**Hand-over after the visit to the schools distributor**

They want a small tracked teaching robot, sold as a kit, for pupils who are learning to program and to understand gears. They expect to take 2,000 a year.

**Use.** It runs indoors on desks, hard floors and short carpet. It must steer by its tracks, turn on the spot and climb a 15° ramp with its full load. It should pass over a 7 mm pencil lying between the tracks.

**Size and load.** Ready to run, it must fit a 230 × 120 × 65 mm storage tray and weigh no more than 400 g with cells. It carries 150 g: an 80 g sensor head on the nose and 70 g of plug-in boards.

**Drive.** Their worksheets use 0.092 N m rated torque at each side's drive wheel. At that torque it should still make 0.05 m/s. Pupils will hold the tracks still by hand, and nothing may break or burn. Some teachers want to rebuild the drive for about three times the speed, using the same gear housing.

**What it must accept**
- Arduino shields, and two radio modules with 2 × 10 pins at 2 mm pitch, rows 22 mm apart
- The sensor head: an 8 mm neck, with four 3 mm holes 8.5 mm from its centre
- Four AA cells (6 V), a 5.5 × 2.1 mm bench plug at 6 to 9 V, or one lithium cell charged over USB
- Pupils' own small soldered circuits

**Handling.** Tracks, wheels and cells must come off and go back without tools, because classes swap them between robots.

Processes and suppliers are open.

---

## What the loads come to

I take 342 g for the robot with cells. With 150 g on board it weighs 0.492 × 9.81 = 4.8 N. Positions below are from the deck's middle, x forward, and from the floor.

- **Ramp:** 4.8 × sin 15° = 1.25 N, or 0.009 N m at each sprocket on a 14.3 mm pitch radius.
- **Turn on the spot:** the road wheels span 77 mm and the tracks stand 91.5 mm apart. With a friction of 0.8, each track needs 0.8 × 4.8 × 77 / 4 / 91.5 = 0.8 N, or 0.012 N m.
- **Rated torque:** 0.092 / 0.0143 = 6.4 N a track. On a floor the robot slips first, so this load sizes the drive.
- **Held track:** the motor stalls. This case sizes shafts, teeth and fuses.

## Choosing the layout

| Question | Chosen | Alternative, and why it loses |
|---|---|---|
| What is the deck? | The controller board, 195 × 57 × 1.6 | An aluminium plate under a separate board: 195 × 57 × 1.5 weighs 45 g and leaves 13 g of the mass limit for spacers and screws |
| What holds the axles? | Two bent side frames | One folded tray: a 62 × 150 × 1.5 floor adds 38 g and shuts in the cells |
| How do the motors lie? | Side by side, lengthwise | End to end across the robot: 2 × (25 + 9) = 68 mm with shafts, against 62 mm between the frames |
| Which reduction? | 203.7 to 1 | 58 to 1: at 50 % efficiency the rated torque needs 3.2 mN m, and a motor on the cells gives 2.1 at stall |
| What tensions the track? | Its own stretch | A sliding idler: slots and screws on both sides for what 4 % of stretch does |

The deck spans 163 mm between its bolts. Payload and cell pack, 2.6 N together, at mid-span give 106 N mm. Across a column of 20 holes, 37 mm of board remains, so the stress is 106 / (37 × 1.6² / 6) = 7 MPa.

The gearbox hangs under the rear and the cells under the front, so they balance. The 80 g nose load tips about the front road axle with 0.78 × 60.5 = 47 N mm. The robot's own weight, if centred on the deck, holds it with 3.36 × 25.8 = 87 N mm.

## From 12,300 rpm to a crawl

Each side has one 130-size motor. An 8-tooth pinion turns a 38-tooth crown gear, and three 12-to-42 steps follow: 38/8 × (42/12)³ = 203.7.

| Per side | Value |
|---|---|
| Free speed at 3 V | 12,300 / 203.7 = 60 rpm, or 0.09 m/s |
| Motor torque at rated load, half lost | 92 / (203.7 × 0.5) = 0.90 mN m, of 3.5 at stall on 3 V |
| Speed at rated load, 3 V | 0.74 × 0.09 = 0.067 m/s |
| Stall on the cells | 1.3 A, 2.1 mN m, taken as 0.22 N m at the sprocket |

At stall the final gear's teeth carry 0.22 / 0.0105 = 21 N. I make that gear 3.6 mm wide and round its roots. I estimate 43 MPa there, still to be tested.

The output shaft is a hexagon, 3 mm over its corners, so it drives the sprocket without a pin and still turns in round brass eyelets. With about 25 N of track pull 24.6 mm from the outer eyelet's middle, it sees 616 / 1.83 = 340 MPa. The stall torque raises that to about 360 MPa. Drawn free-cutting steel yields somewhat above 400, so the margin is thin. At rated torque it bends to (6.4 + 10) × 24.6 / 1.83 = 220 MPa, reversed at each turn; its fatigue life has to be worked out, and the shaft thickened if that is short.

For the faster lesson, the housing has two more output places a side, each 13.5 mm from the drive axis. There the final gear meshes with the first stepped gear, giving 58 to 1. Until then, eyelets and spacers fill them.

## Tracks, wheels and axles

The track is bought: 64 links, 394 mm round when slack. Its way round the wheels is about 410 mm, which stretches it with about 5 N.

Wheels turn freely on 3 mm axles that pass through both frames. If a track jams in reverse, the idler can take 2 × 20 = 40 N. Its 13.25 mm overhang gives 530 N mm, or 200 MPa in the axle. A stub axle would put that moment into 1.5 mm sheet; a through axle carries it across to the other frame.

Soft caps snap into grooves at the axle ends. Pulling a wheel outward pushes its cap off.

## Materials and processes at 2,000 a year

| Pieces | Material | Process | What it asks of the shape |
|---|---|---|---|
| Deck | FR4 | Etched, drilled, soldered | Flat outline |
| Frames | Aluminium 5052-H32, 1.5 mm | Laser and bend | Two bends on one line |
| Wheels, sprockets, case, spacers | ABS | Moulded | Thin walls, draft |
| Crown, stepped and final gears | Acetal | Moulded | All teeth in one mould half |
| Pinions | PA6 | Moulded | A ring that stretches over the shaft |
| Caps | LDPE | Moulded | A bead that strips off its core |
| Axles, crown and output shafts | Steel 11SMnPb30 | Turned, zinc plated | Stock round bar; a hexagon drawn to order |
| Gear hubs | Brass C360 | Turned from hexagon | Cross-tapped |

Motors, tracks, cell holder and its fuse, twelve eyelets, screws and the deck's components are bought.

## Power, fuses and wires

Cells and bench socket share a 2.5 A slow fuse, and plugging in the bench supply parts the cells. Both motors stalled draw 2.85 A with the electronics, so the battery plug is a 3 A type. A dual H-bridge drives the motors, each through a resettable fuse that holds 0.6 A. A step-up converter lets one lithium cell run the logic. The charger ends at a third contact in the battery socket, which only the lithium cell's plug wires to plus. With a jumper in its place, USB could charge worn AA cells, and those can leak or burst.

Motor leads run from terminals at the deck's edges down to the motors. The battery leads pass between the gearbox and the right frame, under the drive shaft, and round the tail into their plug. A 3 A fuse sits on the cell holder's plus rivet, because without it a chafed lead could short the cells and burn a pupil. I take 0.3 ohm a cell, so a short draws 6 / (4 × 0.3) = 5 A; how soon the fuse opens is to be tested.

## Putting it together

1. Solder the deck, and the fuse to the cell holder's plus rivet. Screw the holder under the deck.
2. Build the gear trains outward from the case's middle, close both sides and clip in the motors.
3. Bolt the frames to the nose. Bring the gearbox's two bolts up through frames and deck; they hold all three.
4. Pass the axles through, then add wheels, caps and sprockets, and stretch the tracks on.
5. Fit the cells from below, stepping them past the front road axle, and connect the leads.

## Check against the brief

| Target | Verdict |
|---|---|
| 230 × 120 × 65 mm | Met: 205 × 108 × 55, over the battery leads' loop |
| 400 g | Met: 342 g |
| 150 g payload | Met for deck strength, 7 MPa where FR4 bears over 300, and balance on the level, 47 against 87 N mm |
| 15° ramp, turn on the spot | Torque met several times over; grip, track losses and balance to be tested, on short carpet too |
| 7 mm clearance | Met: 8.3 mm under the frames |
| 0.092 N m a side | Motor torque met by calculation; it draws about 0.65 A against a 0.6 A fuse, so how long it holds is to be tested; the fuse must hold 0.65 A for good, but such a one surely opens only at about twice that, with nothing in hand at 1.3 A, so the new H-bridge below must also switch off a stalled motor |
| 0.05 m/s at that torque | Met by calculation at 3 V; it takes 3 × (0.05 / 0.09 + 0.26) = 2.45 V, and whether cells and H-bridge leave the motors that at 0.65 A each has to be worked out with the new bridge; to be tested on worn cells |
| Tracks held still | On cells, stresses stay below yield by calculation, 43 of acetal's 65 MPa or so and 360 of the shaft's 400, which its maker must certify; how soon a motor is switched off at 1.3 A, and how hot it gets by then, is to be tested. On 9 V, missed: until the fuse opens, the final gear's teeth see about 43 × 2.5 / 1.3 = 83 MPa, more than acetal bears, and the output shaft about 40 × 24.6 / 1.83 = 540 MPa, above its yield; an H-bridge that limits each motor to 1.3 A must hold both to their load on cells; it can't take away the spinning rotor's push when a track is grabbed suddenly, so that is to be tested |
| Three times the speed, same housing | Housing met, at 3.5 times; the output shaft and sprocket move back, so the first stepped gear needs a shaft of its own and the track more links, to be tested |
| Shields, radios, sensor head, own circuits | Met: a ten-way socket and a 2 × 3 header serve shields that need separate SDA and SCL pins or an ICSP header, and the frames' rear tabs end 1.8 mm short of that socket's last pin, which would touch a tab 2 mm longer; the cell holder comes off for soldering under the pupils' field and leaves 1 mm for lead ends; the front axle leaves 6 mm under the deck for the sensor head's neck |
| Three power sources | Met for AA cells while they hold 4 × 1.2 = 4.8 V, and for the bench plug at 6 V; at 9 V missed, as the H-bridge drops only about 2 V and 7 V reaches 6 V motors, so the new one must cap it; one lithium cell runs the logic and charges over USB, by a contact that only its own plug wires, but driving on it is missed, because its 3.7 V is below the 4.8 V or so that the H-bridge needs; the new bridge must run from 3 V and, as such bridges stand far less than the present one's 46 V, be fed from behind the deck's cut-off for supplies over 10 V |
| No tools for tracks, wheels, cells | Met for cells, which come out from below by hand; to be tested for cap, sprocket and track pull, also after many swaps, which wear the sprockets' crush ribs |
| 2,000 a year | Met by the processes chosen: the largest moulded run, 8 × 2,000 = 16,000 caps, is small for one mould |

The weak spots, all still open:
- On 9 V a stalled motor can draw 2.5 A until its fuse opens. That nearly doubles the load on the teeth, overloads the output shaft and exceeds the H-bridge's 2 A a channel.
- The gearbox is open and will collect carpet fluff. It needs a clear cover at top, bottom and back.
- The track has no take-up if the rubber slackens. How far it does so at 4 % stretch is to be tested; if it hangs loose, the frames need slots for the idler's axle.
- The battery leads have no clips. A chafed one can short the cells until the fuse at their holder opens, and burn a pupil if that comes late: both need clips that keep them off shaft and frame, and where those sit has to be worked out with real leads.

The model that follows doesn't have four changes yet: the new H-bridge, motor fuses that hold 0.65 A, the clips, and the gearbox's cover. The H-bridge has still to be chosen, and its current limit, its switching off and the motors' voltage on 9 V worked out. The fuses wait for it, because alone they would leave a stalled motor on. All four hold up the release, the clips first, since a chafed lead can hurt a pupil.

design.py (build123d, millimetres) builds the pieces and their assembly, and ends with product, the parts list, where each made piece names the folder of its shop programs. Part 1 of 2:

FILE: design.py
"""Tracked teaching rover whose controller board is its deck. x points forward, the right side is -y."""
import functools
import math

from build123d import *


RIGHT, LEFT = -1, 1
SIDES = (RIGHT, LEFT)
UP = (Align.CENTER, Align.CENTER, Align.MIN)
DOWN = (Align.CENTER, Align.CENTER, Align.MAX)
DRAFT, BORE_DRAFT = 1, 0.55  # on mouldings
LEAD_IN = 0.3

# Axes
DRIVE_X, DRIVE_Z = -81.2, 29.4
DRIVE_TURN = 6
RATED = 0.092  # N m at each sprocket
ROAD_X, ROAD_PITCH, ROAD_Z = -12.8, 38.6, 12.9
ROAD_XS = [ROAD_X + k * ROAD_PITCH for k in (-1, 0, 1)]
IDLER_X, IDLER_Z = 87.8, 34.8
AXLES = [(x, ROAD_Z) for x in ROAD_XS] + [(IDLER_X, IDLER_Z)]
TRACK_Y = 45.75
SHAFT_D, SHAFT_SPAN = 3, 102
SHAFT_FLATS = 2.6  # 3 mm hobby hexagon, measured over its corners
RUNNING_BORE = 3.15  # of the wheels

# Deck board
BOARD_L, BOARD_W, BOARD_T, DECK_Z = 195, 57, 1.6, 44.2
NOSE_R, TAIL_R = 10, 1
GRID = 2.54
BOLT_REAR_X, BOLT_FRONT_X, BOLT_Y, BOLT_HOLE = -76.7, 86.5, 24.6, 3.2
WASHER_D, WASHER_T = 6, 0.4  # DIN 6798 J, M3, captive under the front screws' heads
BOLT_FLATS, BOLT_HEAD = 5.5, 2  # ISO 4017 M3, at the rear
MOUNT_X, MOUNT_D, MOUNT_R, MOUNT_HOLE = 86.3, 8.5, 8.5, 3  # accessory mount in the nose
SLOT_X, SLOT_Y, SLOT_L, SLOT_W = 94.8, 9.2, 12.6, 3
SPARE_X, SPARE_Y, SPARE_HOLE = 70.2, 25, 3.5
PILOT_AT, PILOT_HOLE = (77.6, -16.8), 1.5
PROTO_AT, PROTO_COUNT, PIN_HOLE = (53.2, 0.7), (10, 20), 1
BREAKOUT_X, BREAKOUT_YS, RADIO_PINS = 26.8, (-22.3, -7, 8.4, 23.7), 10

# Parts that stand on the deck
SHIELD_Y, SHIELD_SPAN, SHIELD_END = -23.2, 48.26, -17.1  # Arduino shield pattern
SHIELD_STEP, SHIELD_GAP = 4.06, 5.08
ANALOG_AT = (SHIELD_END - 2.5 * GRID, SHIELD_Y)
POWER_AT = (SHIELD_END - 8.5 * GRID - SHIELD_GAP, SHIELD_Y)
DIGITAL_LOW_AT = (SHIELD_END - 3.5 * GRID, SHIELD_Y + SHIELD_SPAN)
DIGITAL_HIGH_AT = (SHIELD_END - 11.5 * GRID - SHIELD_STEP, SHIELD_Y + SHIELD_SPAN)  # ten ways, with SDA and SCL at the rear
WIRELESS_AT = (-10.3, -0.5)
SOCKET_H, SOCKET_TAIL, SOCKET_MOUTH = 8.5, 2.8, 0.36  # the mouth as a share of the pitch
RADIO_X, RADIO_YS, RADIO_SPAN, RADIO_PITCH = 26.7, (-14.7, 15.6), 22, 2  # XBee module pattern
RADIO_ATS = [(RADIO_X, y + s * RADIO_SPAN / 2) for y in RADIO_YS for s in SIDES]
RADIO_H, RADIO_TAIL, RADIO_HOLE = 4.3, 2.3, 0.8
TERMINAL_X, TERMINAL_Y, TERMINAL_PITCH, TERMINAL_HOLE = -2.5, 24.5, 5, 1.3
TERMINAL_FRONT, TERMINAL_BACK, TERMINAL_H, TERMINAL_CAGE = 4, 3.6, 10, 3.8
JACK_AT, JACK_L, JACK_W, JACK_H, JACK_AXIS = (-86, -7.3), 13.8, 9, 10.5, 6.2  # takes the 5.5 x 2.1 plug
JACK_PINS = [(-0.6, 0, 90), (-6.6, 0, 90), (-3.6, -4.7, 0)]  # DC-005 pattern: centre pin, sleeve and switch, and the way each tab lies
JACK_TAB, JACK_SLOT = (2.4, 0.4), (3, 1)
SWITCH_AT, SWITCH_L, SWITCH_W, SWITCH_H = (-87.8, -20.7), 12, 4.6, 5.5
SWITCH_LEVER, SWITCH_TRAVEL, SWITCH_PITCH = 3, 3, 3
SELECT_AT, SELECT_L, SELECT_W, SELECT_H, SELECT_TRAVEL = (11, 18), 7.2, 3.5, 3.2, 2
SELECT_PINS = [(s * 2.5, k * 2) for s in SIDES for k in (-1, 0, 1)]
JUMPER_X, JUMPER_Y, JUMPER_H = -93.5, 22.7, 6.5
BATTERY_AT, BATTERY_POLES, BATTERY_PITCH, BATTERY_AXIS = (-92.2, -16.6), 3, 2, 2.6  # JST PA socket, 3 A; the rightmost pole is the charger's
COIL_AT, COIL_D, COIL_H = (-71.7, -11.7), 10, 5.4
CAN_ATS, CAN_D, CAN_H = [(-60.5, -21.5), (-60.5, -14), (-15.6, -10.5)], 6.3, 6.3
CAN_LEADS = 5.2  # apart; plus lies forward, where the base's corners are cut
CRYSTAL_AT, CRYSTAL_L, CRYSTAL_W, CRYSTAL_H = (-41.1, 4.5), 11.4, 4.7, 4
BRIDGE_AT, BRIDGE_L, BRIDGE_W, BRIDGE_H, BRIDGE_SPAN, BRIDGE_LEADS = (0.5, 0), 15.9, 11, 3.5, 14.2, 10  # JEDEC MO-166
ICSP_AT = (SHIELD_END + 1.4, SHIELD_Y + 10 * GRID)  # Arduino shield pattern
ENCODER_X, ENCODER_Y = -12.7, 22
LIGHT_AT, LIGHT_PITCH = (-29, -16.5), 3.4
USB_AT, USB_PEGS, USB_HOLE = (-92.4, 7.2), 4.4, 1

# Frames
FRAME_Y, FRAME_T, FRAME_BEND_R = 32.5, 1.5, 1.5
FRAME_TOP = DECK_Z - BOARD_T
FRAME_BEND_Z = FRAME_TOP - FRAME_T - FRAME_BEND_R
WEB_BOTTOM, WEB_TOP, WEB_KNEES = 8.3, 22.7, (-42.5, 25.5)
REAR_TAB, FRONT_TAB, TAB_W, TAB_R = (-83, -64), (81.5, 93.5), 13, 1  # the rear one ends clear of the SCL pin
REAR_HEEL_Z, REAR_SLOPE, FRONT_FOOT_X, FRONT_SLOPE = 36, 43, 27, 19
AXLE_HOLE = 3.25

# Track: the hobby set's five strips, moulded flat with equal links and buttoned into a loop
LINKS, JOINT_LINKS = 64, (7, 17, 27, 35, 43)
FREE_PITCH = 6.15  # the loop is 16 short of its way round the wheels, and is drawn stretched by these 4 %, which pull with about 5 N
TRACK_W, PLATE_L, PLATE_T = 16.5, 5.7, 1.3
HINGE_W, HINGE_T, PITCH_LINE = 11, 0.9, 0.4
RIB_L, RIB_W, RIB_H = 2.3, 13.3, 1.6
WINDOW_W, WINDOW_END = 3, 0.2
LUG_Y, LUG_W, LUG_H, LUG_FOOT, LUG_TIP = 2.7, 2.5, 1.4, 4.6, 3
RECESS, EJECTOR_D, EJECTOR_Y = 0.4, 1.9, 5.2

# Wheels; z runs outward from the middle of the track
ROAD_D, IDLER_D, IDLER_OUT, BAND_W = 20, 11.2, 6.5, 4.7
RIM_OUT, RIM_IN, WHEEL_WALL = 5.85, -3.6, 1.3
HUB_D, HUB_IN, NAVE_D, NAVE_OUT = 6, FRAME_Y + 0.3 - TRACK_Y, 7.2, 6.85
WEB_OUT, WEB_IN, IDLER_WEB, ROOT_R = 2.35, 0.85, -0.3, 0.4
CAP_D, CAP_IN, CAP_OUT, CAP_BORE, CAP_DIMPLE = 4.6, 1.7, 7.35, 2.92, 2.2
SHAFT_END = SHAFT_SPAN / 2 - TRACK_Y
CAP_SEAT, CAP_FLOOR = CAP_IN - 0.2, SHAFT_END + 1
GROOVE_D, GROOVE_W, GROOVE_AT, BEAD_D = 2.7, 1, 1.8, 2.78  # the cap's bead sits in a groove, whose middle is so far from the axle's end
SPROCKET_TEETH, SPROCKET_D, DRUM_D, TOOTH_W = 14, 32, 25, 2.2
DRUM_OUT, DRUM_IN, SPROCKET_NOSE = 6, -3, 7.4
BOSS_R, BOSS_D, BOSS_OUT, BOSS_HOLE, BOSS_TURN = 7.1, 5.6, 3.6, 2.2, 19
SOCKET_FLATS, SOCKET_GRIP = 2.65, 12  # the hexagon drives the sprocket
CRUSH_FLATS, CRUSH_W, CRUSH_L = 2.52, 0.3, 3  # three crush ribs keep it on, with about 30 N

# Gearbox: its x runs forward from the output shaft, its y up and its z outward from the middle
MODULE, PRESSURE, BACKLASH, SHIFT, TOOTH_FILLET = 0.5, 20, 0.08, 0.3, 0.15
PINION_SHIFT, PINION_TRIM = 0.5, 0.08  # a thick ring under its teeth, and tips shortened to keep a land
PINION_TEETH, CROWN_TEETH, SMALL_TEETH, BIG_TEETH = 8, 38, 12, 42
SPUR_RATIO, CROWN_RATIO = BIG_TEETH / SMALL_TEETH, CROWN_TEETH / PINION_TEETH
CENTRES = MODULE * (BIG_TEETH + SMALL_TEETH) / 2
GEAR_FACE, FINAL_FACE, STEPPED_L, GEAR_BORE = 1.5, 3.6, 6.15, 3.08
GEAR_GAP = 0.05  # at each end of a gear
CROWN_AT, FIRST_AT, SECOND_AT = 3.8, 7.2, 11.5
FINAL_AT = FIRST_AT + STEPPED_L + GEAR_GAP
CROWN_IN, CROWN_OUT, CROWN_ROOT, CROWN_TIP = 9.2, 10.3, 2.85, 1.72  # root and tip: from the motor's axis
CROWN_BACK, PINION_L, PINION_BORE = 0.4, 4.6, 1.96
FINAL_FLOOR, GEAR_HUB_FLATS, GEAR_HUB_L, GEAR_HUB_BORE = 1, 9, 5.2, 3.05
SET_SCREW_D, SET_SCREW_L, SET_SCREW_AT = 2.5, 3, 3.4
OUTPUT_L, CROWN_SHAFT_L = 50, 40
OUTPUT_AT = SHAFT_SPAN / 2 - OUTPUT_L
SHAFT_STOP = OUTPUT_AT - GEAR_GAP  # the floor in the middle wall on which an output shaft stands
CROWN_SHAFT_GRIP, CROWN_SHAFT_SEAT = 2.96, 3.05  # it is pressed into the middle, and the sides slip over its ends
GEAR_HUB_END, OUTPUT_END = 9.6, 2.2  # the faces that their chamfers leave
CASE_H, CASE_WALL, CASE_SPLIT, CASE_IN, MIDDLE_WALL = 23.4, 1.5, 8.4, 20, 1
CASE_OUT = CASE_IN + CASE_WALL
BULKHEAD_X, BLOCK_X, BLOCK_Y, POCKET_END = 30, 23, 4.4, 41
SPARE_ANGLES = (38, 12)  # the 58 to 1 build has its output shaft in one of these two places, with the final gear on the first stepped gear
POST_ANGLE, POST_D = -48, 4.4  # the rear screws' post clears a final gear in any of its three places
*SPARE_SHAFTS, SPARE_WEB, POST_AT = [(-CENTRES * math.cos(math.radians(a)), CENTRES * math.sin(math.radians(a))) for a in (*SPARE_ANGLES, sum(SPARE_ANGLES) / 2, POST_ANGLE)]
BLOCK_SCREW_X, BLOCK_SCREW_Y = 26.4, 7.8
CASE_SCREWS = [(BLOCK_SCREW_X, BLOCK_SCREW_Y), (BLOCK_SCREW_X, -BLOCK_SCREW_Y)]
SCREW_HOLE, SCREW_PILOT, WELL_D = 2.4, 1.7, 4.4  # for 2.2 tapping screws
SCREW_SEAT, PILOT_END, SPIGOT_D, SPIGOT_L = 10.9, 16.5, 4.3, 1.2
SPACER_FROM, SPACER_TO, SPACER_D, SPACER_WALL = 6, 17.8, 4.7, 1.2
BEARING_D, WEB_D, INNER_BEARING = 5.6, 4.4, 6.8
CROWN_BOSS, SECOND_BOSS = CROWN_AT - GEAR_GAP, SECOND_AT + STEPPED_L + GEAR_GAP
EYELET_BORE, EYELET_D, EYELET_L, EYELET_RIM, EYELET_T, EYELET_HOLE, EYELET_SEAT = 3.05, 3.7, 2.2, 5.4, 0.3, 3.64, 2.4
SPACER_L = SPACER_TO - SPACER_FROM - 2 * EYELET_T - 0.3
EAR_X, EAR_TOP, EAR_T, EAR_R = BOLT_REAR_X - DRIVE_X, FRAME_TOP - FRAME_T - DRIVE_Z, 3, 4
CHEEK_GAP, CHEEK_T = BOLT_FLATS - 0.06, 1.4  # two cheeks under the ear grip the bolt's head
MOTOR_D, MOTOR_FLATS, MOTOR_L, MOTOR_CAP, MOTOR_SHAFT_L, MOTOR_BOSS = 20.1, 15.1, 25, 5, 9, 6.1  # size 130
MOTOR_X, MOTOR_TAG, MOTOR_PLAY = BULKHEAD_X + 0.1, 6.6, 0.1
POCKET_FLAT = CASE_SPLIT + MOTOR_FLATS / 2 + MOTOR_PLAY
CLIP_W, CLIP_T, CLIP_HOOK, CLIP_PLAY, CLIP_END = 9, 1.4, 1.8, 0.25, 59

# Cell holder, with the cells across the robot
HOLDER_X, HOLDER_L, HOLDER_W, HOLDER_H = 40.1, 62, 58, 15
HOLDER_SCREW, HOLDER_HOLE, HOLDER_FOOT, HOLDER_FLOOR, HOLDER_END = 28.2, 2.2, 1, 1.2, 1.5
CELL_D, CELL_L, CELL_BAY, CELL_PITCH = 14.3, 50.3, 14.6, 15  # AA, IEC LR6
CELL_AXIS = HOLDER_FOOT + HOLDER_FLOOR + 0.6 + CELL_D / 2
CELLS = [((k - 1.5) * CELL_PITCH, 1 if k % 2 else -1) for k in range(4)]  # place, and the way the plus pole points
CELL_STOP = HOLDER_W / 2 - HOLDER_END - 1
LEAD_TAG_X, LEAD_TAG_Z = 19.5, 3.2
FUSE_D, FUSE_FROM, FUSE_TO, FUSE_OUT = 2.8, 1, 12, 1  # the plus lead's fuse in its sleeve, measured from the end of the plus rivet


def slope(height, angle=DRAFT):
    return height * math.tan(math.radians(angle))


def row(at, count, pitch=GRID, along_y=False):
    """The places of a row of pins about its middle."""
    steps = [(k - (count - 1) / 2) * pitch for k in range(count)]
    return [(at[0], at[1] + s) if along_y else (at[0] + s, at[1]) for s in steps]


def section(points):
    """A turned or moulded section of (radius, z) points, ready to revolve."""
    with BuildSketch(Plane.XZ) as sketch:
        with BuildLine():
            Polyline(*points, close=True)
        make_face()
    return sketch.sketch


def outline(plane, points):
    with BuildSketch(plane) as sketch:
        with BuildLine():
            Polyline(*points, close=True)
        make_face()
    return sketch.sketch


def post(d, z0, z1, draft=DRAFT):
    """A round boss or core that is d across at z1 and widens with its draft toward z0."""
    foot = d / 2 + slope(abs(z1 - z0), draft)
    with BuildPart(mode=Mode.PRIVATE) as boss:
        revolve(section([(0, z0), (foot, z0), (d / 2, z1), (0, z1)]), Axis.Z)
    return boss.part


# ---------------------------------------------------------------- deck and frames

def lead_holes():
    """Plated holes by their drill size."""
    columns, rows = PROTO_COUNT
    pins = [p for at in row(PROTO_AT, rows, along_y=True) for p in row(at, columns)]
    pins += [p for y in BREAKOUT_YS for p in row((BREAKOUT_X, y), RADIO_PINS)]
    pins += [p for at in (POWER_AT, DIGITAL_LOW_AT) for p in row(at, 8)] + row(DIGITAL_HIGH_AT, 10) + row(ANALOG_AT, 6)
    pins += row(WIRELESS_AT, 7, along_y=True) + row(SWITCH_AT, 3, SWITCH_PITCH, True)
    pins += [p for at in row(ICSP_AT, 2) for p in row(at, 3, along_y=True)]
    pins += [p for at in ((JUMPER_X, JUMPER_Y), *[(ENCODER_X, s * ENCODER_Y) for s in SIDES]) for p in row(at, 3, along_y=True)]
    return {PIN_HOLE: pins,
            RADIO_HOLE: [p for at in RADIO_ATS for p in row(at, RADIO_PINS, RADIO_PITCH)] + row(BATTERY_AT, BATTERY_POLES, BATTERY_PITCH, True) + row(LIGHT_AT, 2, LIGHT_PITCH),
            TERMINAL_HOLE: [p for s in SIDES for p in row((TERMINAL_X, s * TERMINAL_Y), 2, TERMINAL_PITCH)]}


def jack_tabs():
    return [Location((x, y), turn) for x, y, turn in JACK_PINS]


def fixing_holes():
    """Bare holes as (diameter, x, y)."""
    holes = [(BOLT_HOLE, x, s * BOLT_Y) for x in (BOLT_REAR_X, BOLT_FRONT_X) for s in SIDES]
    holes += [(HOLDER_HOLE, HOLDER_X + s * HOLDER_SCREW, 0) for s in SIDES] + [(SPARE_HOLE, SPARE_X, s * SPARE_Y) for s in SIDES]
    holes += [(MOUNT_HOLE, MOUNT_X + MOUNT_R * i, MOUNT_R * j) for i, j in ((1, 0), (0, 1), (-1, 0), (0, -1))]
    return holes + [(MOUNT_D, MOUNT_X, 0), (PILOT_HOLE, *PILOT_AT)]


def make_deck_board():
    with BuildPart() as board:
        with BuildSketch() as plan:
            Rectangle(BOARD_L, BOARD_W)
            fillet(plan.vertices().group_by(Axis.X)[-1], NOSE_R)
            fillet(plan.vertices().group_by(Axis.X)[0], TAIL_R)
            with Locations(*[(SLOT_X, s * SLOT_Y) for s in SIDES]):
                SlotOverall(SLOT_L, SLOT_W, rotation=90, mode=Mode.SUBTRACT)
            for d, x, y in fixing_holes():
                with Locations((x, y)):
                    Circle(d / 2, mode=Mode.SUBTRACT)
            with Locations(JACK_AT), Locations(*jack_tabs()):
                SlotOverall(*JACK_SLOT, mode=Mode.SUBTRACT)
            with Locations(*row(USB_AT, 2, USB_PEGS, True)):
                Circle(USB_HOLE / 2, mode=Mode.SUBTRACT)
            for d, places in lead_holes().items():
                with Locations(*places):
                    Circle(d / 2, mode=Mode.SUBTRACT)
        extrude(amount=BOARD_T)
    return board.part


def web_corners():
    """The frame's web below its bends, as (x, z, corner radius), from the rear tab round the bottom to the front tab and back."""
    rear_foot = REAR_TAB[0] + (REAR_HEEL_Z - WEB_BOTTOM) / math.tan(math.radians(REAR_SLOPE))
    chin = WEB_BOTTOM + slope(FRONT_TAB[1] - FRONT_FOOT_X, FRONT_SLOPE)
    throat = FRAME_BEND_Z - 0.8
    return [(REAR_TAB[0], FRAME_BEND_Z, 0), (REAR_TAB[0], REAR_HEEL_Z, 3), (rear_foot, WEB_BOTTOM, 5), (FRONT_FOOT_X, WEB_BOTTOM, 5),
            (FRONT_TAB[1], chin, 3), (FRONT_TAB[1], FRAME_BEND_Z, 0), (FRONT_TAB[0], FRAME_BEND_Z, 0), (FRONT_TAB[0], throat, 0.8),
            (WEB_KNEES[1], WEB_TOP, 5), (WEB_KNEES[0], WEB_TOP, 5), (REAR_TAB[1], throat, 0.8), (REAR_TAB[1], FRAME_BEND_Z, 0)]


def make_right_frame():
    """The web's outer face lies on y = 0; x and z are the robot's."""
    outer = FRAME_BEND_R + FRAME_T
    with BuildPart() as frame:
        with BuildSketch(Plane.XZ) as web:
            Polygon(*[(x, z) for x, z, _ in web_corners()], align=None)
            for x, z, r in web_corners():
                if r:
                    fillet(web.vertices().sort_by_distance((x, z, 0))[0], r)
            with Locations(*AXLES):
                Circle(AXLE_HOLE / 2, mode=Mode.SUBTRACT)
        extrude(amount=-FRAME_T)
        for start, end in (REAR_TAB, FRONT_TAB):
            with BuildSketch(Plane.YZ.offset(start)):
                with BuildLine():
                    RadiusArc((0, FRAME_BEND_Z), (outer, FRAME_TOP), outer)
                    Polyline((outer, FRAME_TOP), (TAB_W, FRAME_TOP), (TAB_W, FRAME_TOP - FRAME_T), (outer, FRAME_TOP - FRAME_T))
                    RadiusArc((FRAME_T, FRAME_BEND_Z), (outer, FRAME_TOP - FRAME_T), FRAME_BEND_R)
                    Line((0, FRAME_BEND_Z), (FRAME_T, FRAME_BEND_Z))
                make_face()
            extrude(amount=end - start, dir=(1, 0, 0))
        fillet(frame.edges().filter_by(Axis.Z).group_by(Axis.Y)[-1], TAB_R)
        with Locations(*[(x, FRAME_Y - BOLT_Y, FRAME_TOP) for x in (BOLT_REAR_X, BOLT_FRONT_X)]):
            Hole(BOLT_HOLE / 2, FRAME_T)
    return frame.part


def make_left_frame():
    right = make_right_frame()
    with BuildPart() as frame:
        add(right)
        mirror(about=Plane.XZ, mode=Mode.REPLACE)
    return frame.part


# ---------------------------------------------------------------- bought: track

def track_wheels():
    """What the plates run on, as (x, z, radius), in the order in which a link passes when the robot drives forward."""
    return [(DRIVE_X, DRIVE_Z, DRUM_D / 2 + LUG_H), (IDLER_X, IDLER_Z, IDLER_D / 2),
            (ROAD_XS[-1], ROAD_Z, ROAD_D / 2), (ROAD_XS[0], ROAD_Z, ROAD_D / 2)]


def track_runs():
    """For each wheel: the bearings from straight up at which the track meets and leaves it, and the straight that follows."""
    wheels, leave, straight = track_wheels(), [], []
    for (x0, z0, r0), (x1, z1, r1) in zip(wheels, wheels[1:] + wheels[:1]):
        apart = math.hypot(x1 - x0, z1 - z0)
        leave.append((math.atan2(x1 - x0, z1 - z0) - math.acos((r0 - r1) / apart)) % math.tau)
        straight.append(math.sqrt(apart ** 2 - (r0 - r1) ** 2))
    return [(leave[k - 1], leave[k - 1] + (leave[k] - leave[k - 1]) % math.tau, straight[k]) for k in range(len(wheels))]


def link_planes():
    """Each link's inner face, x along the travel and z outward. One window lies on the sprocket's rearmost tooth."""
    wheels, runs = track_wheels(), track_runs()
    length = sum((b - a) * (r + PITCH_LINE) + s for (_, _, r), (a, b, s) in zip(wheels, runs))
    pitch = length / LINKS
    window = (WINDOW_END + PLATE_L / 2 - pitch) / 2
    first = (math.radians(270 + DRIVE_TURN) - runs[0][0]) * (wheels[0][2] + PITCH_LINE) - window + 4 * pitch
    planes = []
    for k in range(LINKS):
        along = (first + k * pitch) % length
        for (x, z, r), (a, b, straight) in zip(wheels, runs):
            arc = (b - a) * (r + PITCH_LINE)
            if along <= arc + straight:
                bearing, past = a + min(along, arc) / (r + PITCH_LINE), max(along - arc, 0)
                out, ahead = Vector(math.sin(bearing), 0, math.cos(bearing)), Vector(math.cos(bearing), 0, -math.sin(bearing))
                planes.append(Plane(Vector(x, 0, z) + out * r + ahead * past, x_dir=ahead, z_dir=out))
                break
            along -= arc + straight
    return planes


def track_link(joint=False, marked=False):
    """One link. In a joint link the next strip's tongue comes up through the eye, and its head lies behind the rib."""
    end, edge = PLATE_L / 2, TRACK_W / 2
    with BuildPart(mode=Mode.PRIVATE) as link:
        with BuildSketch():
            Rectangle(PLATE_L, TRACK_W)
            with Locations((WINDOW_END, 0)):
                Rectangle(PLATE_L, WINDOW_W, align=(Align.MAX, Align.CENTER), mode=Mode.SUBTRACT)
        extrude(amount=PLATE_T)
        with Locations((end - RIB_L / 2, 0, PLATE_T)):
            Box(RIB_L, RIB_W, RIB_H, align=UP)
        for s in SIDES:
            with BuildSketch(Plane.XZ.offset(s * (LUG_Y + LUG_W / 2))):
                Polygon((-LUG_FOOT / 2, 0), (-LUG_TIP / 2, -LUG_H), (LUG_TIP / 2, -LUG_H), (LUG_FOOT / 2, 0), align=None)
            extrude(amount=LUG_W / 2, both=True)
            with Locations((end - RIB_L / 2, s * (edge + RIB_W / 2) / 2, PLATE_T)):
                Box(1.5, 0.8, 2 * RECESS, mode=Mode.SUBTRACT)
            if marked:
                with Locations((end - RIB_L / 2, s * EJECTOR_Y, PLATE_T + RIB_H)):
                    Cylinder(EJECTOR_D / 2, 0.2, mode=Mode.SUBTRACT)
            if joint:
                with Locations((-0.1, s * (WINDOW_W + HINGE_W) / 4, 0)):  # the ends of the eye
                    Box(0.6, (HINGE_W - WINDOW_W) / 2 - 1, PLATE_T, align=UP, mode=Mode.SUBTRACT)
                head = [(0.2, s * 1.9), (-1.4, s * 1.9), (-2.6, s * 7.4), (-0.8, s * 7.4)]
                extrude(outline(Plane.XY.offset(PLATE_T), head), RIB_H, dir=(0, 0, 1))
            else:
                with BuildSketch(Plane.XY.offset(PLATE_T - RECESS)):
                    with BuildLine():
                        Polyline((-2.3, s * 2.6), (-2.3, s * 7.7), (0.1, s * 7.7))
                        ThreePointArc((0.1, s * 7.7), (-0.5, s * 4.9), (-2.3, s * 2.6))
                    make_face()
                extrude(amount=RECESS, dir=(0, 0, 1), mode=Mode.SUBTRACT)
    return link.part


def track_line(height, reach):
    """(x, z) of both ends of every link, at a height over its inner face."""
    points = [plane.from_local_coords((s * reach, 0, height)) for plane in link_planes() for s in (-1, 1)]
    return [(p.X, p.Z) for p in points]


@functools.cache
def make_track():
    """The buttoned loop as it lies stretched on the wheels; x and z are the robot's."""
    links, joint, planes = [track_link(), track_link(marked=True)], track_link(joint=True), link_planes()
    with BuildPart() as track:
        for s in SIDES:  # the thin hinges between the plates, each side of the windows
            with BuildSketch(Plane.XZ.offset(s * (HINGE_W + WINDOW_W) / 4)):
                Polygon(*track_line(HINGE_T, PLATE_L / 2)[::-1], align=None)
                Polygon(*track_line(0, PLATE_L / 2)[::-1], align=None, mode=Mode.SUBTRACT)
            extrude(amount=(HINGE_W - WINDOW_W) / 4, both=True)
        add([plane * (joint if k in JOINT_LINKS else links[k % 2]) for k, plane in enumerate(planes)])
    return track.part


# ---------------------------------------------------------------- wheels

def wheel_bore():
    """From the cap's seat down the bore and back up the inner hub."""
    bore, hub, seat = RUNNING_BORE / 2, HUB_D / 2, CAP_D / 2 + 0.1
    mouth = bore + slope(CAP_SEAT - HUB_IN, BORE_DRAFT)
    return [(seat, CAP_SEAT), (bore, CAP_SEAT), (mouth, HUB_IN + LEAD_IN), (mouth + LEAD_IN, HUB_IN), (hub - 0.2, HUB_IN)]


def web_roots(wheel, inside, *heights):
    """The inside corners where a wheel's web meets hub and rim."""
    return [e for e in wheel.edges().filter_by(GeomType.CIRCLE) if e.radius < inside + 0.01 and any(abs(e.arc_center.Z - z) < 0.001 for z in heights)]


def make_road_wheel():
    band, rim, seat = ROAD_D / 2, ROAD_D / 2 - LUG_H, CAP_D / 2 + 0.1
    inside, half = rim - WHEEL_WALL, BAND_W / 2
    with BuildPart() as wheel:
        revolve(section([
            *wheel_bore(), (HUB_D / 2, WEB_IN), (inside, WEB_IN), (inside + 0.1, RIM_IN), (rim - 0.05, RIM_IN), (rim, -half),
            (band - 0.04, -half), (band, 0), (band - 0.04, half), (rim, half), (rim - 0.06, RIM_OUT), (inside + 0.06, RIM_OUT), (inside, WEB_OUT),
            (NAVE_D / 2 + 0.08, WEB_OUT), (NAVE_D / 2, NAVE_OUT), (seat + 0.1, NAVE_OUT)]), Axis.Z)
        rounded = [e for e in wheel.edges().filter_by(GeomType.CIRCLE) if e.radius > rim - 0.1 and abs(e.radius - rim) > 0.01 and e.radius < band - 0.01]
        fillet(rounded, ROOT_R)
        fillet(web_roots(wheel, inside, WEB_IN, WEB_OUT), ROOT_R)
        fillet(wheel.faces().sort_by(Axis.Z)[-1].edges(), LEAD_IN)
    return wheel.part


def make_idler():
    band, rim, seat, half = IDLER_D / 2, IDLER_D / 2 - LUG_H, CAP_D / 2 + 0.1, BAND_W / 2
    with BuildPart() as idler:
        revolve(section([
            *wheel_bore(), (HUB_D / 2, IDLER_WEB), (band - WHEEL_WALL, IDLER_WEB), (band - WHEEL_WALL + 0.04, -half),  # cored from the inner side
            (band - 0.04, -half), (band, 0), (band - 0.04, half), (rim, half), (rim - 0.08, IDLER_OUT), (seat + 0.1, IDLER_OUT)]), Axis.Z)
        fillet(idler.faces().sort_by(Axis.Z)[-1].edges(), LEAD_IN)
        fillet(web_roots(idler, band, IDLER_WEB), ROOT_R)
    return idler.part


def make_wheel_cap():
    r, bore, middle = CAP_D / 2, CAP_BORE / 2, SHAFT_END - GROOVE_AT
    bead = [(bore, middle + GROOVE_W / 2), (BEAD_D / 2, middle + 0.3), (BEAD_D / 2, middle - 0.1), (bore, middle - GROOVE_W / 2)]
    with BuildPart() as cap:
        revolve(section([(0, SHAFT_END), (bore, SHAFT_END), *bead, (bore, CAP_IN + 0.2), (bore + 0.2, CAP_IN), (r, CAP_IN), (r - 0.1, CAP_OUT),
                         (CAP_DIMPLE / 2, CAP_OUT), (CAP_DIMPLE / 2 - 0.1, CAP_FLOOR), (0, CAP_FLOOR)]), Axis.Z)
        fillet(cap.faces().sort_by(Axis.Z)[-1].edges(), LEAD_IN)
    return cap.part


def make_sprocket():
    drum, hub, root, tip, half = DRUM_D / 2, HUB_D / 2, DRUM_D / 2 + LUG_H, SPROCKET_D / 2, TOOTH_W / 2
    inside, waist = drum - WHEEL_WALL, SHAFT_END - SOCKET_GRIP
    flat, crest, ribs = SOCKET_FLATS / 2, CRUSH_FLATS / 2, SHAFT_END - CRUSH_L
    with BuildPart(mode=Mode.PRIVATE) as crush_rib:
        extrude(section([(flat + 0.1, ribs - 1), (crest, ribs), (crest, SHAFT_END), (flat + 0.1, SHAFT_END)]), CRUSH_W / 2, both=True)
    with BuildPart() as sprocket:
        revolve(section([(0, HUB_IN), (hub - 0.2, HUB_IN), (hub, WEB_IN), (inside, WEB_IN), (inside + 0.07, DRUM_IN), (drum - 0.04, DRUM_IN), (drum, -half),
                         (root, -half), (root, half), (drum, half), (drum - 0.09, DRUM_OUT), (inside + 0.07, DRUM_OUT), (inside, WEB_OUT),
                         (hub + 0.09, WEB_OUT), (hub, SPROCKET_NOSE), (0, SPROCKET_NOSE)]), Axis.Z)
        fillet(sprocket.faces().sort_by(Axis.Z)[-1].edges(), 0.5)
        fillet(sprocket.edges().filter_by_position(Axis.Z, DRUM_OUT - 0.01, DRUM_OUT + 0.01), 0.35)
        fillet(web_roots(sprocket, inside, WEB_IN, WEB_OUT), ROOT_R)
        with BuildSketch(Plane.XY.offset(-half)) as teeth:
            with PolarLocations(0, SPROCKET_TEETH):
                Polygon((root - 0.4, -1.6), (tip, -0.65), (tip, 0.65), (root - 0.4, 1.6), align=None)
            fillet([v for v in teeth.vertices() if math.hypot(v.X, v.Y) > tip - 0.1], 0.55)
        extrude(amount=TOOTH_W)
        with Locations((0, 0, WEB_OUT)), PolarLocations(BOSS_R, 4, BOSS_TURN):
            Cylinder(BOSS_D / 2, BOSS_OUT - WEB_OUT, align=UP)
            Cylinder(BOSS_HOLE / 2, 2 * BOSS_OUT, mode=Mode.SUBTRACT)
        with BuildSketch(Plane.XY.offset(waist)) as socket:
            RegularPolygon(flat, 6, major_radius=False)
        extrude(amount=SOCKET_GRIP, mode=Mode.SUBTRACT)
        with PolarLocations(0, 3, 90):
            add(crush_rib.part)
        with BuildSketch(Plane.XY.offset(HUB_IN)):  # the socket widens toward its mouth
            RegularPolygon(flat + slope(waist - HUB_IN, BORE_DRAFT), 6, major_radius=False)
        add(socket.sketch.face())
        loft(mode=Mode.SUBTRACT)
        with Locations((0, 0, HUB_IN)):
            Cone(SHAFT_D / 2 + LEAD_IN, 1, 0.8, align=UP, mode=Mode.SUBTRACT)
    return sprocket.part


def round_shaft(length):
    with BuildPart() as shaft:
        Cylinder(SHAFT_D / 2, length)
        chamfer(shaft.edges().filter_by(GeomType.CIRCLE), LEAD_IN)
    return shaft.part


def make_axle():
    shaft = round_shaft(SHAFT_SPAN)
    with BuildPart() as axle:
        add(shaft)
        with BuildSketch(Plane.XZ):
            with Locations(*[(GROOVE_D / 2, s * (SHAFT_SPAN / 2 - GROOVE_AT)) for s in SIDES]):
                Rectangle(SHAFT_D, GROOVE_W, align=(Align.MIN, Align.CENTER))
        revolve(axis=Axis.Z, mode=Mode.SUBTRACT)
    return axle.part


# ---------------------------------------------------------------- gears

def half_tooth(teeth, shift, radius):
    """Half the angle that an involute tooth takes up at a radius."""
    angle, pitch = math.radians(PRESSURE), MODULE * teeth / 2
    involute = lambda a: math.tan(a) - a
    thick = MODULE * (math.pi / 2 + 2 * shift * math.tan(angle)) - BACKLASH / 2
    return thick / (2 * pitch) + involute(angle) - involute(math.acos(min(pitch * math.cos(angle) / radius, 1)))


def gear_outline(teeth, shift, tooth_on_x, trim=0):
    """Spur teeth with rounded roots on z = 0, with a tooth or a gap on the x axis."""
    pitch = MODULE * teeth / 2
    root, tip = pitch + MODULE * (shift - 1.25), pitch + MODULE * (shift + 1) - trim
    foot, sag = root + TOOTH_FILLET, TOOTH_FILLET * (1 - math.sqrt(0.5))
    start = max(foot, pitch * math.cos(math.radians(PRESSURE)))
    edges = []
    for k in range(teeth):
        middle = (k + (0 if tooth_on_x else 0.5)) * math.tau / teeth

        def on(radius, way, aside=0, ahead=0):
            turn = middle + ahead * math.tau / teeth + way * (half_tooth(teeth, shift, radius) + aside / radius)
            return Vector(radius * math.cos(turn), radius * math.sin(turn))
        for way in (-1, 1):
            edges.append(Edge.make_three_point_arc(on(start, way), on((start + tip) / 2, way), on(tip, way)))
            edges.append(Edge.make_three_point_arc(on(foot, way), on(root + sag, way, sag), on(root, way, TOOTH_FILLET)))
            if foot < start:
                edges.append(Edge.make_line(on(foot, way), on(start, way)))
        edges += [Edge.make_line(on(tip, -1), on(tip, 1)), Edge.make_line(on(root, 1, TOOTH_FILLET), on(root, -1, TOOTH_FILLET, 1))]
    return Face(Wire(edges))


def gear_bore(d, length):
    r = d / 2
    return section([(0, 0), (r + 0.2, 0), (r, 0.2), (r, length), (0, length)])


def make_pinion():
    with BuildPart() as pinion:
        extrude(gear_outline(PINION_TEETH, PINION_SHIFT, False, PINION_TRIM), PINION_L, dir=(0, 0, 1))
        revolve(gear_bore(PINION_BORE, PINION_L), Axis.Z, mode=Mode.SUBTRACT)
    return pinion.part


def crown_tooth(radius, root, tip):
    """The section of a crown tooth at a radius: the rack that rolls with the pinion there."""
    rolling = radius / CROWN_RATIO
    lean = math.tan(math.acos(MODULE * PINION_TEETH / 2 * math.cos(math.radians(PRESSURE)) / rolling))
    thick = math.tau * radius / CROWN_TEETH - 2 * rolling * half_tooth(PINION_TEETH, PINION_SHIFT, rolling) - BACKLASH
    foot, land = (thick / 2 + (depth - rolling) * lean for depth in (CROWN_ROOT, CROWN_TIP))
    return outline(Plane.YZ.offset(radius), [(-foot, root), (foot, root), (land, tip), (-land, tip)])


def make_crown_gear():
    root, tip = (CASE_SPLIT - CROWN_AT - depth for depth in (CROWN_ROOT, CROWN_TIP))
    back, web, collar, length = CROWN_BACK, 1.4, 2.8, SECOND_AT - GEAR_GAP - CROWN_AT
    with BuildPart(mode=Mode.PRIVATE) as tooth:
        loft([crown_tooth(radius, root, tip) for radius in (CROWN_IN, CROWN_OUT - 0.05)], ruled=True)
    with BuildPart() as crown:
        revolve(section([(0, 0), (2.8, 0), (2.8, back), (CROWN_OUT, back), (CROWN_OUT, root), (CROWN_IN - 0.1, root), (CROWN_IN - 0.4, web),
                         (4, web), (3.8, collar), (0, collar)]), Axis.Z)
        with PolarLocations(0, CROWN_TEETH):
            add(tooth.part)
        extrude(Pos(0, 0, collar) * gear_outline(SMALL_TEETH, SHIFT, False), length - collar, dir=(0, 0, 1))
        revolve(gear_bore(GEAR_BORE, length), Axis.Z, mode=Mode.SUBTRACT)
    return crown.part


def web_recess(inner, face, web):
    return section([(inner, face), (inner + 0.2, web), (8.2, web), (8.4, face)])


def make_stepped_gear():
    with BuildPart() as gear:
        extrude(gear_outline(BIG_TEETH, -SHIFT, True), GEAR_FACE, dir=(0, 0, 1))
        revolve(web_recess(4, GEAR_FACE, 1), Axis.Z, mode=Mode.SUBTRACT)
        extrude(Pos(0, 0, GEAR_FACE) * gear_outline(SMALL_TEETH, SHIFT, False), STEPPED_L - GEAR_FACE, dir=(0, 0, 1))
        revolve(gear_bore(GEAR_BORE, STEPPED_L), Axis.Z, mode=Mode.SUBTRACT)
    return gear.part


def make_final_gear():
    with BuildPart() as gear:
        extrude(gear_outline(BIG_TEETH, -SHIFT, True), FINAL_FACE, dir=(0, 0, 1))
        revolve(web_recess(6.6, FINAL_FACE, 1.5), Axis.Z, mode=Mode.SUBTRACT)
        with BuildSketch(Plane.XY.offset(FINAL_FLOOR)):
            RegularPolygon((GEAR_HUB_FLATS + 0.1) / 2, 6, major_radius=False)  # keys it to the hub; the first gear keeps it there
        extrude(amount=FINAL_FACE, mode=Mode.SUBTRACT)
        revolve(gear_bore(GEAR_HUB_BORE, FINAL_FACE), Axis.Z, mode=Mode.SUBTRACT)
    return gear.part


def chamfered_bar(radius, end, length):
    """What is left of a bar when both ends are turned to a face of radius end."""
    cut = radius - end
    return section([(0, 0), (end, 0), (radius, cut), (radius, length - cut), (end, length), (0, length)])


def make_gear_hub():
    with BuildPart() as hub:
        with BuildSketch():
            RegularPolygon(GEAR_HUB_FLATS / 2, 6, major_radius=False)
        extrude(amount=GEAR_HUB_L)
        revolve(chamfered_bar(GEAR_HUB_FLATS * 0.6, GEAR_HUB_END / 2, GEAR_HUB_L), Axis.Z, mode=Mode.INTERSECT)
        with Locations((0, 0, GEAR_HUB_L)):
            CounterSinkHole(GEAR_HUB_BORE / 2, GEAR_HUB_BORE / 2 + LEAD_IN, counter_sink_angle=90)
        with Locations(Location((0, 0, SET_SCREW_AT), (90, 0, 0))):
            Cylinder(SET_SCREW_D / 2, 2 * GEAR_HUB_FLATS, mode=Mode.SUBTRACT)  # tapped through
    return hub.part


def make_output_shaft():
    with BuildPart() as shaft:
        with BuildSketch():
            RegularPolygon(SHAFT_FLATS / 2, 6, major_radius=False)
        extrude(amount=OUTPUT_L)
        revolve(chamfered_bar(SHAFT_D / 2 + 0.1, OUTPUT_END / 2, OUTPUT_L), Axis.Z, mode=Mode.INTERSECT)
    return shaft.part


def make_crown_shaft():
    return round_shaft(CROWN_SHAFT_L)


# ---------------------------------------------------------------- gearbox case

def case_outline(z, front):
    """The case seen along its shafts, as it leaves the joint between its pieces."""
    grown = slope(CASE_SPLIT - z)
    top, heel, tail, foot = CASE_H / 2 + grown, SPARE_SHAFTS[0][0] - 2.9 - grown, SPARE_SHAFTS[1][0] - 4.3 - grown, POST_AT[0] - 1.8 - grown
    with BuildSketch(Plane.XY.offset(z)) as sketch:
        Polygon((front, top), (heel, top), (tail, SPARE_SHAFTS[1][1]), (foot, -top), (front, -top), align=None)
        fillet([v for v in sketch.vertices() if v.X < front - 1], 3.2)
    return sketch.sketch


def gear_room(start, end):
    """The gears' chamber, open at top, bottom and back; it narrows from the joint at start to the wall at end."""
    far, wide, wall = -30, CASE_H, BULKHEAD_X - CASE_WALL
    with BuildPart(mode=Mode.PRIVATE) as room:
        with BuildSketch(Plane.XY.offset(start)) as sketch:
            Polygon((far, -wide), (BLOCK_X, -wide), (BLOCK_X, -BLOCK_Y), (wall, -BLOCK_Y), (wall, BLOCK_Y), (BLOCK_X, BLOCK_Y), (BLOCK_X, wide), (far, wide), align=None)
            fillet([v for v in sketch.vertices() if abs(v.X - BLOCK_X) < 0.1 and abs(v.Y) < wide / 2], 3.4)
        extrude(amount=end - start, taper=DRAFT)
    return room.part


def motor_sleeve(radius, points):
    """A round along the motor's axis, trimmed to an outline of (x, z) points."""
    with BuildPart(mode=Mode.PRIVATE) as sleeve:
        extrude(outline(Plane.XZ, points), CASE_H, both=True)
        with Locations(Location((BULKHEAD_X, 0, CASE_SPLIT), (0, 90, 0))):
            Cylinder(radius, 2 * CLIP_END, mode=Mode.INTERSECT)
    return sleeve.part


def motor_pocket():
    """The motor's can and its boss, which centres it."""
    inner, far = 2 * CASE_SPLIT - POCKET_FLAT, CLIP_END + 5
    can = motor_sleeve(MOTOR_D / 2 + MOTOR_PLAY, [(BULKHEAD_X, CASE_SPLIT), (MOTOR_X, inner), (far, inner), (far, POCKET_FLAT), (MOTOR_X, POCKET_FLAT)])
    with BuildPart(mode=Mode.PRIVATE) as pocket:
        add(can)
        with Locations(Location((BULKHEAD_X, 0, CASE_SPLIT), (0, 90, 0))):
            Cylinder(MOTOR_BOSS / 2 + 0.02, 4 * CASE_WALL)
    return pocket.part


def make_case_middle():
    room, pocket = gear_room(CASE_SPLIT, MIDDLE_WALL), motor_pocket()
    bosses = [([POST_AT], post(POST_D, 0, CASE_SPLIT)), (SPARE_SHAFTS, post(BEARING_D + 0.4, 0, SPACER_FROM)), ([SPARE_WEB], post(WEB_D, 0, SPACER_FROM)),
              ([(0, 0)], post(BEARING_D + 0.1, 0, INNER_BEARING)), ([(CENTRES, 0)], post(BEARING_D + 0.4, 0, CROWN_BOSS))]
    cores = [([(0, 0), *SPARE_SHAFTS], post(SHAFT_D + 0.3, INNER_BEARING, SHAFT_STOP)), (CASE_SCREWS, post(SPIGOT_D - 0.7, CASE_SPLIT, 0)),
             ([POST_AT], post(SCREW_PILOT, CASE_SPLIT, 0, BORE_DRAFT))]
    with BuildPart() as middle:
        extrude(case_outline(0, POCKET_END), CASE_SPLIT, taper=DRAFT)
        add([room, pocket], mode=Mode.SUBTRACT)
        for places, boss in bosses:
            with Locations(*places):
                add(boss)
        for places, core in cores:
            with Locations(*places):
                add(core, mode=Mode.SUBTRACT)
        with Locations((0, 0, INNER_BEARING), *[(x, y, SPACER_FROM) for x, y in SPARE_SHAFTS]):
            Cylinder(EYELET_HOLE / 2, EYELET_SEAT, align=DOWN, mode=Mode.SUBTRACT)
        with Locations((CENTRES, 0)):
            Cylinder(CROWN_SHAFT_GRIP / 2, CROWN_BOSS, align=UP, mode=Mode.SUBTRACT)
        with Locations((CENTRES, 0, CROWN_BOSS)):
            Cone(CROWN_SHAFT_GRIP / 2, CROWN_SHAFT_GRIP / 2 + LEAD_IN, LEAD_IN, align=DOWN, mode=Mode.SUBTRACT)
        with Locations(*[(x, y, CASE_SPLIT) for x, y in CASE_SCREWS]):
            Cylinder(SPIGOT_D / 2 + 0.05, SPIGOT_L + 0.1, align=DOWN, mode=Mode.SUBTRACT)
        mirror(about=Plane.XY)
    return middle.part


def case_ear():
    """The forked lug for the rear deck bolt, which slides in from the side and stands there as a stud."""
    reach, seat, lean = BOLT_Y + EAR_R, EAR_TOP - EAR_T, slope(BOLT_Y + EAR_R - CASE_IN, 0.6)
    nose, splay = BOLT_Y + 1.8, slope(BOLT_Y - CASE_IN, BORE_DRAFT)
    with BuildPart(mode=Mode.PRIVATE) as ear:
        with BuildSketch(Plane.XZ) as plan:
            Polygon((EAR_X - 7.5, CASE_IN), (EAR_X + 7.5, CASE_IN), (EAR_X + 4, reach), (EAR_X - 4, reach), align=None)
            fillet(plan.vertices().group_by(Axis.Y)[-1], 1.8)
            with Locations((EAR_X, BOLT_Y)):
                Circle(BOLT_HOLE / 2, mode=Mode.SUBTRACT)
                Polygon((-BOLT_HOLE / 2, 0), (BOLT_HOLE / 2, 0), (BOLT_HOLE / 2 + LEAD_IN, EAR_R), (-BOLT_HOLE / 2 - LEAD_IN, EAR_R), align=None, mode=Mode.SUBTRACT)
        extrude(amount=CASE_H, both=True)
        wedge = [(seat, CASE_IN), (EAR_TOP, CASE_IN), (EAR_TOP - lean, reach + 0.1), (seat + lean, reach + 0.1)]
        extrude(outline(Plane.YZ, wedge), CASE_H, both=True, mode=Mode.INTERSECT)
        for s in SIDES:
            with BuildSketch(Plane.XY.offset(CASE_IN)):
                with Locations((EAR_X + s * (CHEEK_GAP + CHEEK_T) / 2, seat + (0.4 - BOLT_HEAD) / 2)):
                    Rectangle(CHEEK_T + 2 * splay, BOLT_HEAD + 0.4)
            extrude(amount=nose - CASE_IN, taper=BORE_DRAFT)
    return ear.part

def case_side(screw_hole, seat):
    """A side of the case with its half pocket and motor clip. The front screws' wells are cored from outside down to seat."""
    room, pocket, ear = gear_room(CASE_SPLIT, CASE_IN), motor_pocket(), case_ear()
    back, hook = POCKET_FLAT + CLIP_T, MOTOR_X + MOTOR_L + CLIP_PLAY
    shell = motor_sleeve(CASE_H / 2 - 0.15, [(BULKHEAD_X - 1, CASE_SPLIT), (POCKET_END - 0.15, CASE_SPLIT), (POCKET_END - 0.3, back), (BULKHEAD_X - 1, back)])
    bosses = [([POST_AT], post(POST_D, CASE_IN, CASE_SPLIT)), ([POST_AT], post(POST_D + 0.5, CASE_IN, CASE_OUT)),
              (SPARE_SHAFTS, post(BEARING_D + 0.4, CASE_IN, SPACER_TO)), ([SPARE_WEB], post(WEB_D, CASE_IN, SPACER_TO)),
              (SPARE_SHAFTS, post(BEARING_D + 0.6, CASE_OUT, CASE_OUT + 2)), ([SPARE_WEB], post(WEB_D, CASE_OUT, CASE_OUT + 2)),
              ([(0, 0)], post(BEARING_D + 0.3, CASE_OUT, CASE_IN + EYELET_L)), ([(CENTRES, 0)], post(BEARING_D, CASE_IN, SECOND_BOSS))]
    hole, post_hole = post(screw_hole, CASE_SPLIT - SPIGOT_L, seat, BORE_DRAFT), post(SCREW_HOLE, CASE_OUT, CASE_SPLIT, BORE_DRAFT)
    well, way_out = post(WELL_D, CASE_OUT, seat), post(SHAFT_D + 0.4, CASE_OUT + 2, SPACER_TO + EYELET_SEAT)
    with BuildPart(mode=Mode.PRIVATE) as side:
        extrude(case_outline(CASE_SPLIT, BULKHEAD_X), CASE_OUT - CASE_SPLIT, taper=DRAFT)
        add(shell)
        add([room, pocket], mode=Mode.SUBTRACT)
        add(ear)
        with Locations((EAR_X, EAR_TOP - EAR_T - BOLT_HEAD / 2 - 0.1, CASE_OUT)):  # room for the corner of the bolt's head
            Box(2, BOLT_HEAD + 0.2, 0.4, mode=Mode.SUBTRACT)
        with Locations((POCKET_END - 1, 0, POCKET_FLAT)):  # clip arm, its thumb pad and its hook
            Box(CLIP_END - POCKET_END + 1, CLIP_W, CLIP_T, align=(Align.MIN, Align.CENTER, Align.MIN))
        with BuildSketch(Plane.XY.offset(back)):
            with Locations((CLIP_END - 2.6, 0)):
                Rectangle(4.6, CLIP_W - 0.8)
        extrude(amount=1, taper=5)
        barb = [(hook, POCKET_FLAT), (hook, POCKET_FLAT - CLIP_HOOK), (hook + 0.4, POCKET_FLAT - CLIP_HOOK), (CLIP_END, POCKET_FLAT)]
        extrude(outline(Plane.XZ, barb), CLIP_W / 2 - 1, both=True)
        for places, boss in bosses:
            with Locations(*places):
                add(boss)
        with Locations(*[(x, y, CASE_SPLIT - SPIGOT_L) for x, y in CASE_SCREWS]):
            Cone(SPIGOT_D / 2 - 0.05, SPIGOT_D / 2, SPIGOT_L, align=UP)
        with Locations(*CASE_SCREWS):
            add([hole, well], mode=Mode.SUBTRACT)
        with Locations(POST_AT):
            add(post_hole, mode=Mode.SUBTRACT)
        with Locations((0, 0, CASE_IN), *[(x, y, SPACER_TO) for x, y in SPARE_SHAFTS]):
            Cylinder(EYELET_HOLE / 2, EYELET_SEAT, align=UP, mode=Mode.SUBTRACT)
        with Locations(*SPARE_SHAFTS):
            add(way_out, mode=Mode.SUBTRACT)
        with Locations((CENTRES, 0, SECOND_BOSS)):
            Cylinder(CROWN_SHAFT_SEAT / 2, CROWN_SHAFT_L / 2 + 0.3 - SECOND_BOSS, align=UP, mode=Mode.SUBTRACT)
            Cone(CROWN_SHAFT_SEAT / 2 + LEAD_IN, CROWN_SHAFT_SEAT / 2, LEAD_IN, align=UP, mode=Mode.SUBTRACT)
    return side.part


def make_case_right():
    return case_side(SCREW_HOLE, SCREW_SEAT)


def make_case_left():
    side = case_side(SCREW_PILOT, PILOT_END)
    with BuildPart() as left:
        add(side)
        mirror(about=Plane.XY, mode=Mode.REPLACE)
    return left.part


def make_spacer():
    """Keeps the eyelets of a spare shaft place in their seats. Its lower peg is pressed into the inner one, and the outer slips over the upper."""
    half, rib = SPACER_L / 2, SPACER_WALL
    with BuildPart() as spacer:
        for s, peg in ((-1, EYELET_BORE / 2 + 0.02), (1, EYELET_BORE / 2 - 0.15)):
            end = [(0, half - rib), (SPACER_D / 2, half - rib), (SPACER_D / 2, half), (peg, half), (peg, half + 1.7), (peg - LEAD_IN, half + 2), (0, half + 2)]
            revolve(section([(r, s * z) for r, z in end]), Axis.Z)
        Box(SPACER_D - 0.4, rib, 2 * half - rib)
        Box(rib, SPACER_D - 0.4, 2 * half - rib)
    return spacer.part


# ---------------------------------------------------------------- bought: gearbox and screws

def make_eyelet():
    """Pushed into the case; the gear or spacer behind its flange keeps it there, whatever the fit."""
    bore = EYELET_BORE / 2
    with BuildPart() as eyelet:
        revolve(section([(bore, -EYELET_L), (EYELET_D / 2 - 0.1, -EYELET_L), (EYELET_D / 2, 0.2 - EYELET_L), (EYELET_D / 2, 0), (EYELET_RIM / 2, 0),
                         (EYELET_RIM / 2, EYELET_T), (bore + 0.2, EYELET_T), (bore, 0.1)]), Axis.Z)
    return eyelet.part


def motor_outline(z, less):
    with BuildSketch(Plane.XY.offset(z)) as sketch:
        Circle((MOTOR_D - less) / 2)
        Rectangle(MOTOR_D + 1, MOTOR_FLATS - less, mode=Mode.INTERSECT)
    return sketch.sketch


def make_motor():
    with BuildPart() as motor:
        extrude(motor_outline(0, 0), MOTOR_CAP - MOTOR_L)
        fillet(motor.faces().sort_by(Axis.Z)[-1].edges(), 0.9)
        extrude(motor_outline(MOTOR_CAP - MOTOR_L, 1), -MOTOR_CAP)
        Cylinder(MOTOR_BOSS / 2, 1.6, align=UP)
        Cylinder(1.02, 5.2, mode=Mode.SUBTRACT)
        with Locations((0, 0, -MOTOR_L)):
            Cylinder(MOTOR_BOSS / 2, 1.5, align=DOWN)  # rear bearing
            with GridLocations(2 * MOTOR_TAG, 1, 2, 1):
                Box(0.4, 2, 3, align=DOWN)  # terminals
    return motor.part


def make_motor_shaft():
    with BuildPart() as shaft:
        with Locations((0, 0, MOTOR_SHAFT_L)):
            Cylinder(1, MOTOR_SHAFT_L + 2.5, align=DOWN)
        chamfer(shaft.edges().group_by(Axis.Z)[-1], 0.2)
    return shaft.part


def pan_screw(d, length, head, high, point):
    """Cross-recessed pan head; the origin lies under the head."""
    r = d / 2
    with BuildPart() as screw:
        revolve(section([(0, -length), (max(r - point, 0.2), -length), (r, point - length), (r, 0), (head / 2, 0), (head / 2, high), (0, high)]), Axis.Z)
        fillet(screw.edges().filter_by(GeomType.CIRCLE).group_by(Axis.Z)[-1], 0.55 * high)
        with Locations((0, 0, high)):
            Box(0.5 * head, 0.12 * head, high, mode=Mode.SUBTRACT)
            Box(0.12 * head, 0.5 * head, high, mode=Mode.SUBTRACT)
    return screw.part


def hex_nut(d, flats, high):
    with BuildPart() as nut:
        with BuildSketch():
            RegularPolygon(flats / 2, 6, major_radius=False)
            Circle(d / 2, mode=Mode.SUBTRACT)
        extrude(amount=high)
        revolve(chamfered_bar(0.6 * flats, 0.49 * flats, high), Axis.Z, mode=Mode.INTERSECT)
    return nut.part


def make_deck_screw():
    return pan_screw(3, 10, 5.6, 2.4, 0.35)


def make_lock_washer():
    """Pressed flat, with its teeth inside."""
    with BuildPart() as washer:
        Cylinder(WASHER_D / 2, WASHER_T, align=UP)
        Cylinder(BOLT_HOLE / 2, WASHER_T, align=UP, mode=Mode.SUBTRACT)
        with PolarLocations(BOLT_HOLE / 2, 9):
            Box(1.3, 0.2, WASHER_T, align=UP, mode=Mode.SUBTRACT)
    return washer.part


def make_gearbox_bolt():
    with BuildPart() as bolt:
        with BuildSketch():
            RegularPolygon(BOLT_FLATS / 2, 6, major_radius=False)
        extrude(amount=BOLT_HEAD)
        revolve(chamfered_bar(0.6 * BOLT_FLATS, 0.49 * BOLT_FLATS, BOLT_HEAD), Axis.Z, mode=Mode.INTERSECT)
        Cylinder(1.5, 10, align=DOWN)
        chamfer(bolt.edges().group_by(Axis.Z)[0], 0.35)
    return bolt.part


def make_deck_nut():
    return hex_nut(3, 5.5, 2.4)


def make_holder_screw():
    return pan_screw(2, 6, 4, 1.6, 0.25)


def make_holder_nut():
    return hex_nut(2, 4, 1.6)


def make_case_screw():
    return pan_screw(2.2, 25, 4.2, 1.8, 1.7)


def make_post_screw():
    return pan_screw(2.2, 19, 4.2, 1.8, 1.7)


def make_set_screw():
    r = SET_SCREW_D / 2
    with BuildPart() as screw:
        revolve(section([(0, -SET_SCREW_L), (r - 0.3, -SET_SCREW_L), (r, 0.3 - SET_SCREW_L), (r, 0), (0, 0)]), Axis.Z)
        with BuildSketch():
            RegularPolygon(0.65, 6, major_radius=False)
        extrude(amount=-1.2, mode=Mode.SUBTRACT)
    return screw.part


# ---------------------------------------------------------------- bought: cells and their holder

def make_holder_tray():
    """Its feet stand on z = 0, and the cells lie along y."""
    inside, floor = HOLDER_W - 2 * HOLDER_END, HOLDER_FOOT + HOLDER_FLOOR
    with BuildPart() as tray:
        with BuildSketch(Plane.XY.offset(HOLDER_FOOT)):
            RectangleRounded(HOLDER_L, HOLDER_W, 0.8)
        extrude(amount=HOLDER_H)
        with GridLocations(2 * HOLDER_SCREW, 1, 2, 1):
            Box(5, HOLDER_W - 16, HOLDER_FOOT, align=UP)
        with BuildSketch(Plane.XZ):  # cradles, whose lips close a little over the cells
            with Locations(*[(x, CELL_AXIS + (CELL_BAY - CELL_D) / 2) for x, _ in CELLS]):
                Circle(CELL_BAY / 2)
                with Locations((0, 1)):
                    Rectangle(CELL_D - 0.6, HOLDER_H, align=(Align.CENTER, Align.MIN))
        extrude(amount=inside / 2, both=True, mode=Mode.SUBTRACT)
        with Locations((0, 0, floor)):  # room for fingers
            Box(HOLDER_L, 0.45 * HOLDER_W, HOLDER_H, align=UP, mode=Mode.SUBTRACT)
            with GridLocations(2 * HOLDER_SCREW, 1, 2, 1):
                Cylinder(HOLDER_HOLE / 2, 2 * floor, mode=Mode.SUBTRACT)
        with Locations(*[(0, s * HOLDER_W / 2, HOLDER_FOOT + 1.6) for s in SIDES]):  # sunk panels in the end walls
            Box(HOLDER_L - 3, 0.6, HOLDER_H - 3.2, align=UP, mode=Mode.SUBTRACT)
        with Locations(*[Location((s * LEAD_TAG_X, HOLDER_W / 2, LEAD_TAG_Z + 1), (90, 0, 0)) for s in SIDES]):
            Cylinder(0.7, 3 * HOLDER_END, mode=Mode.SUBTRACT)
    return tray.part
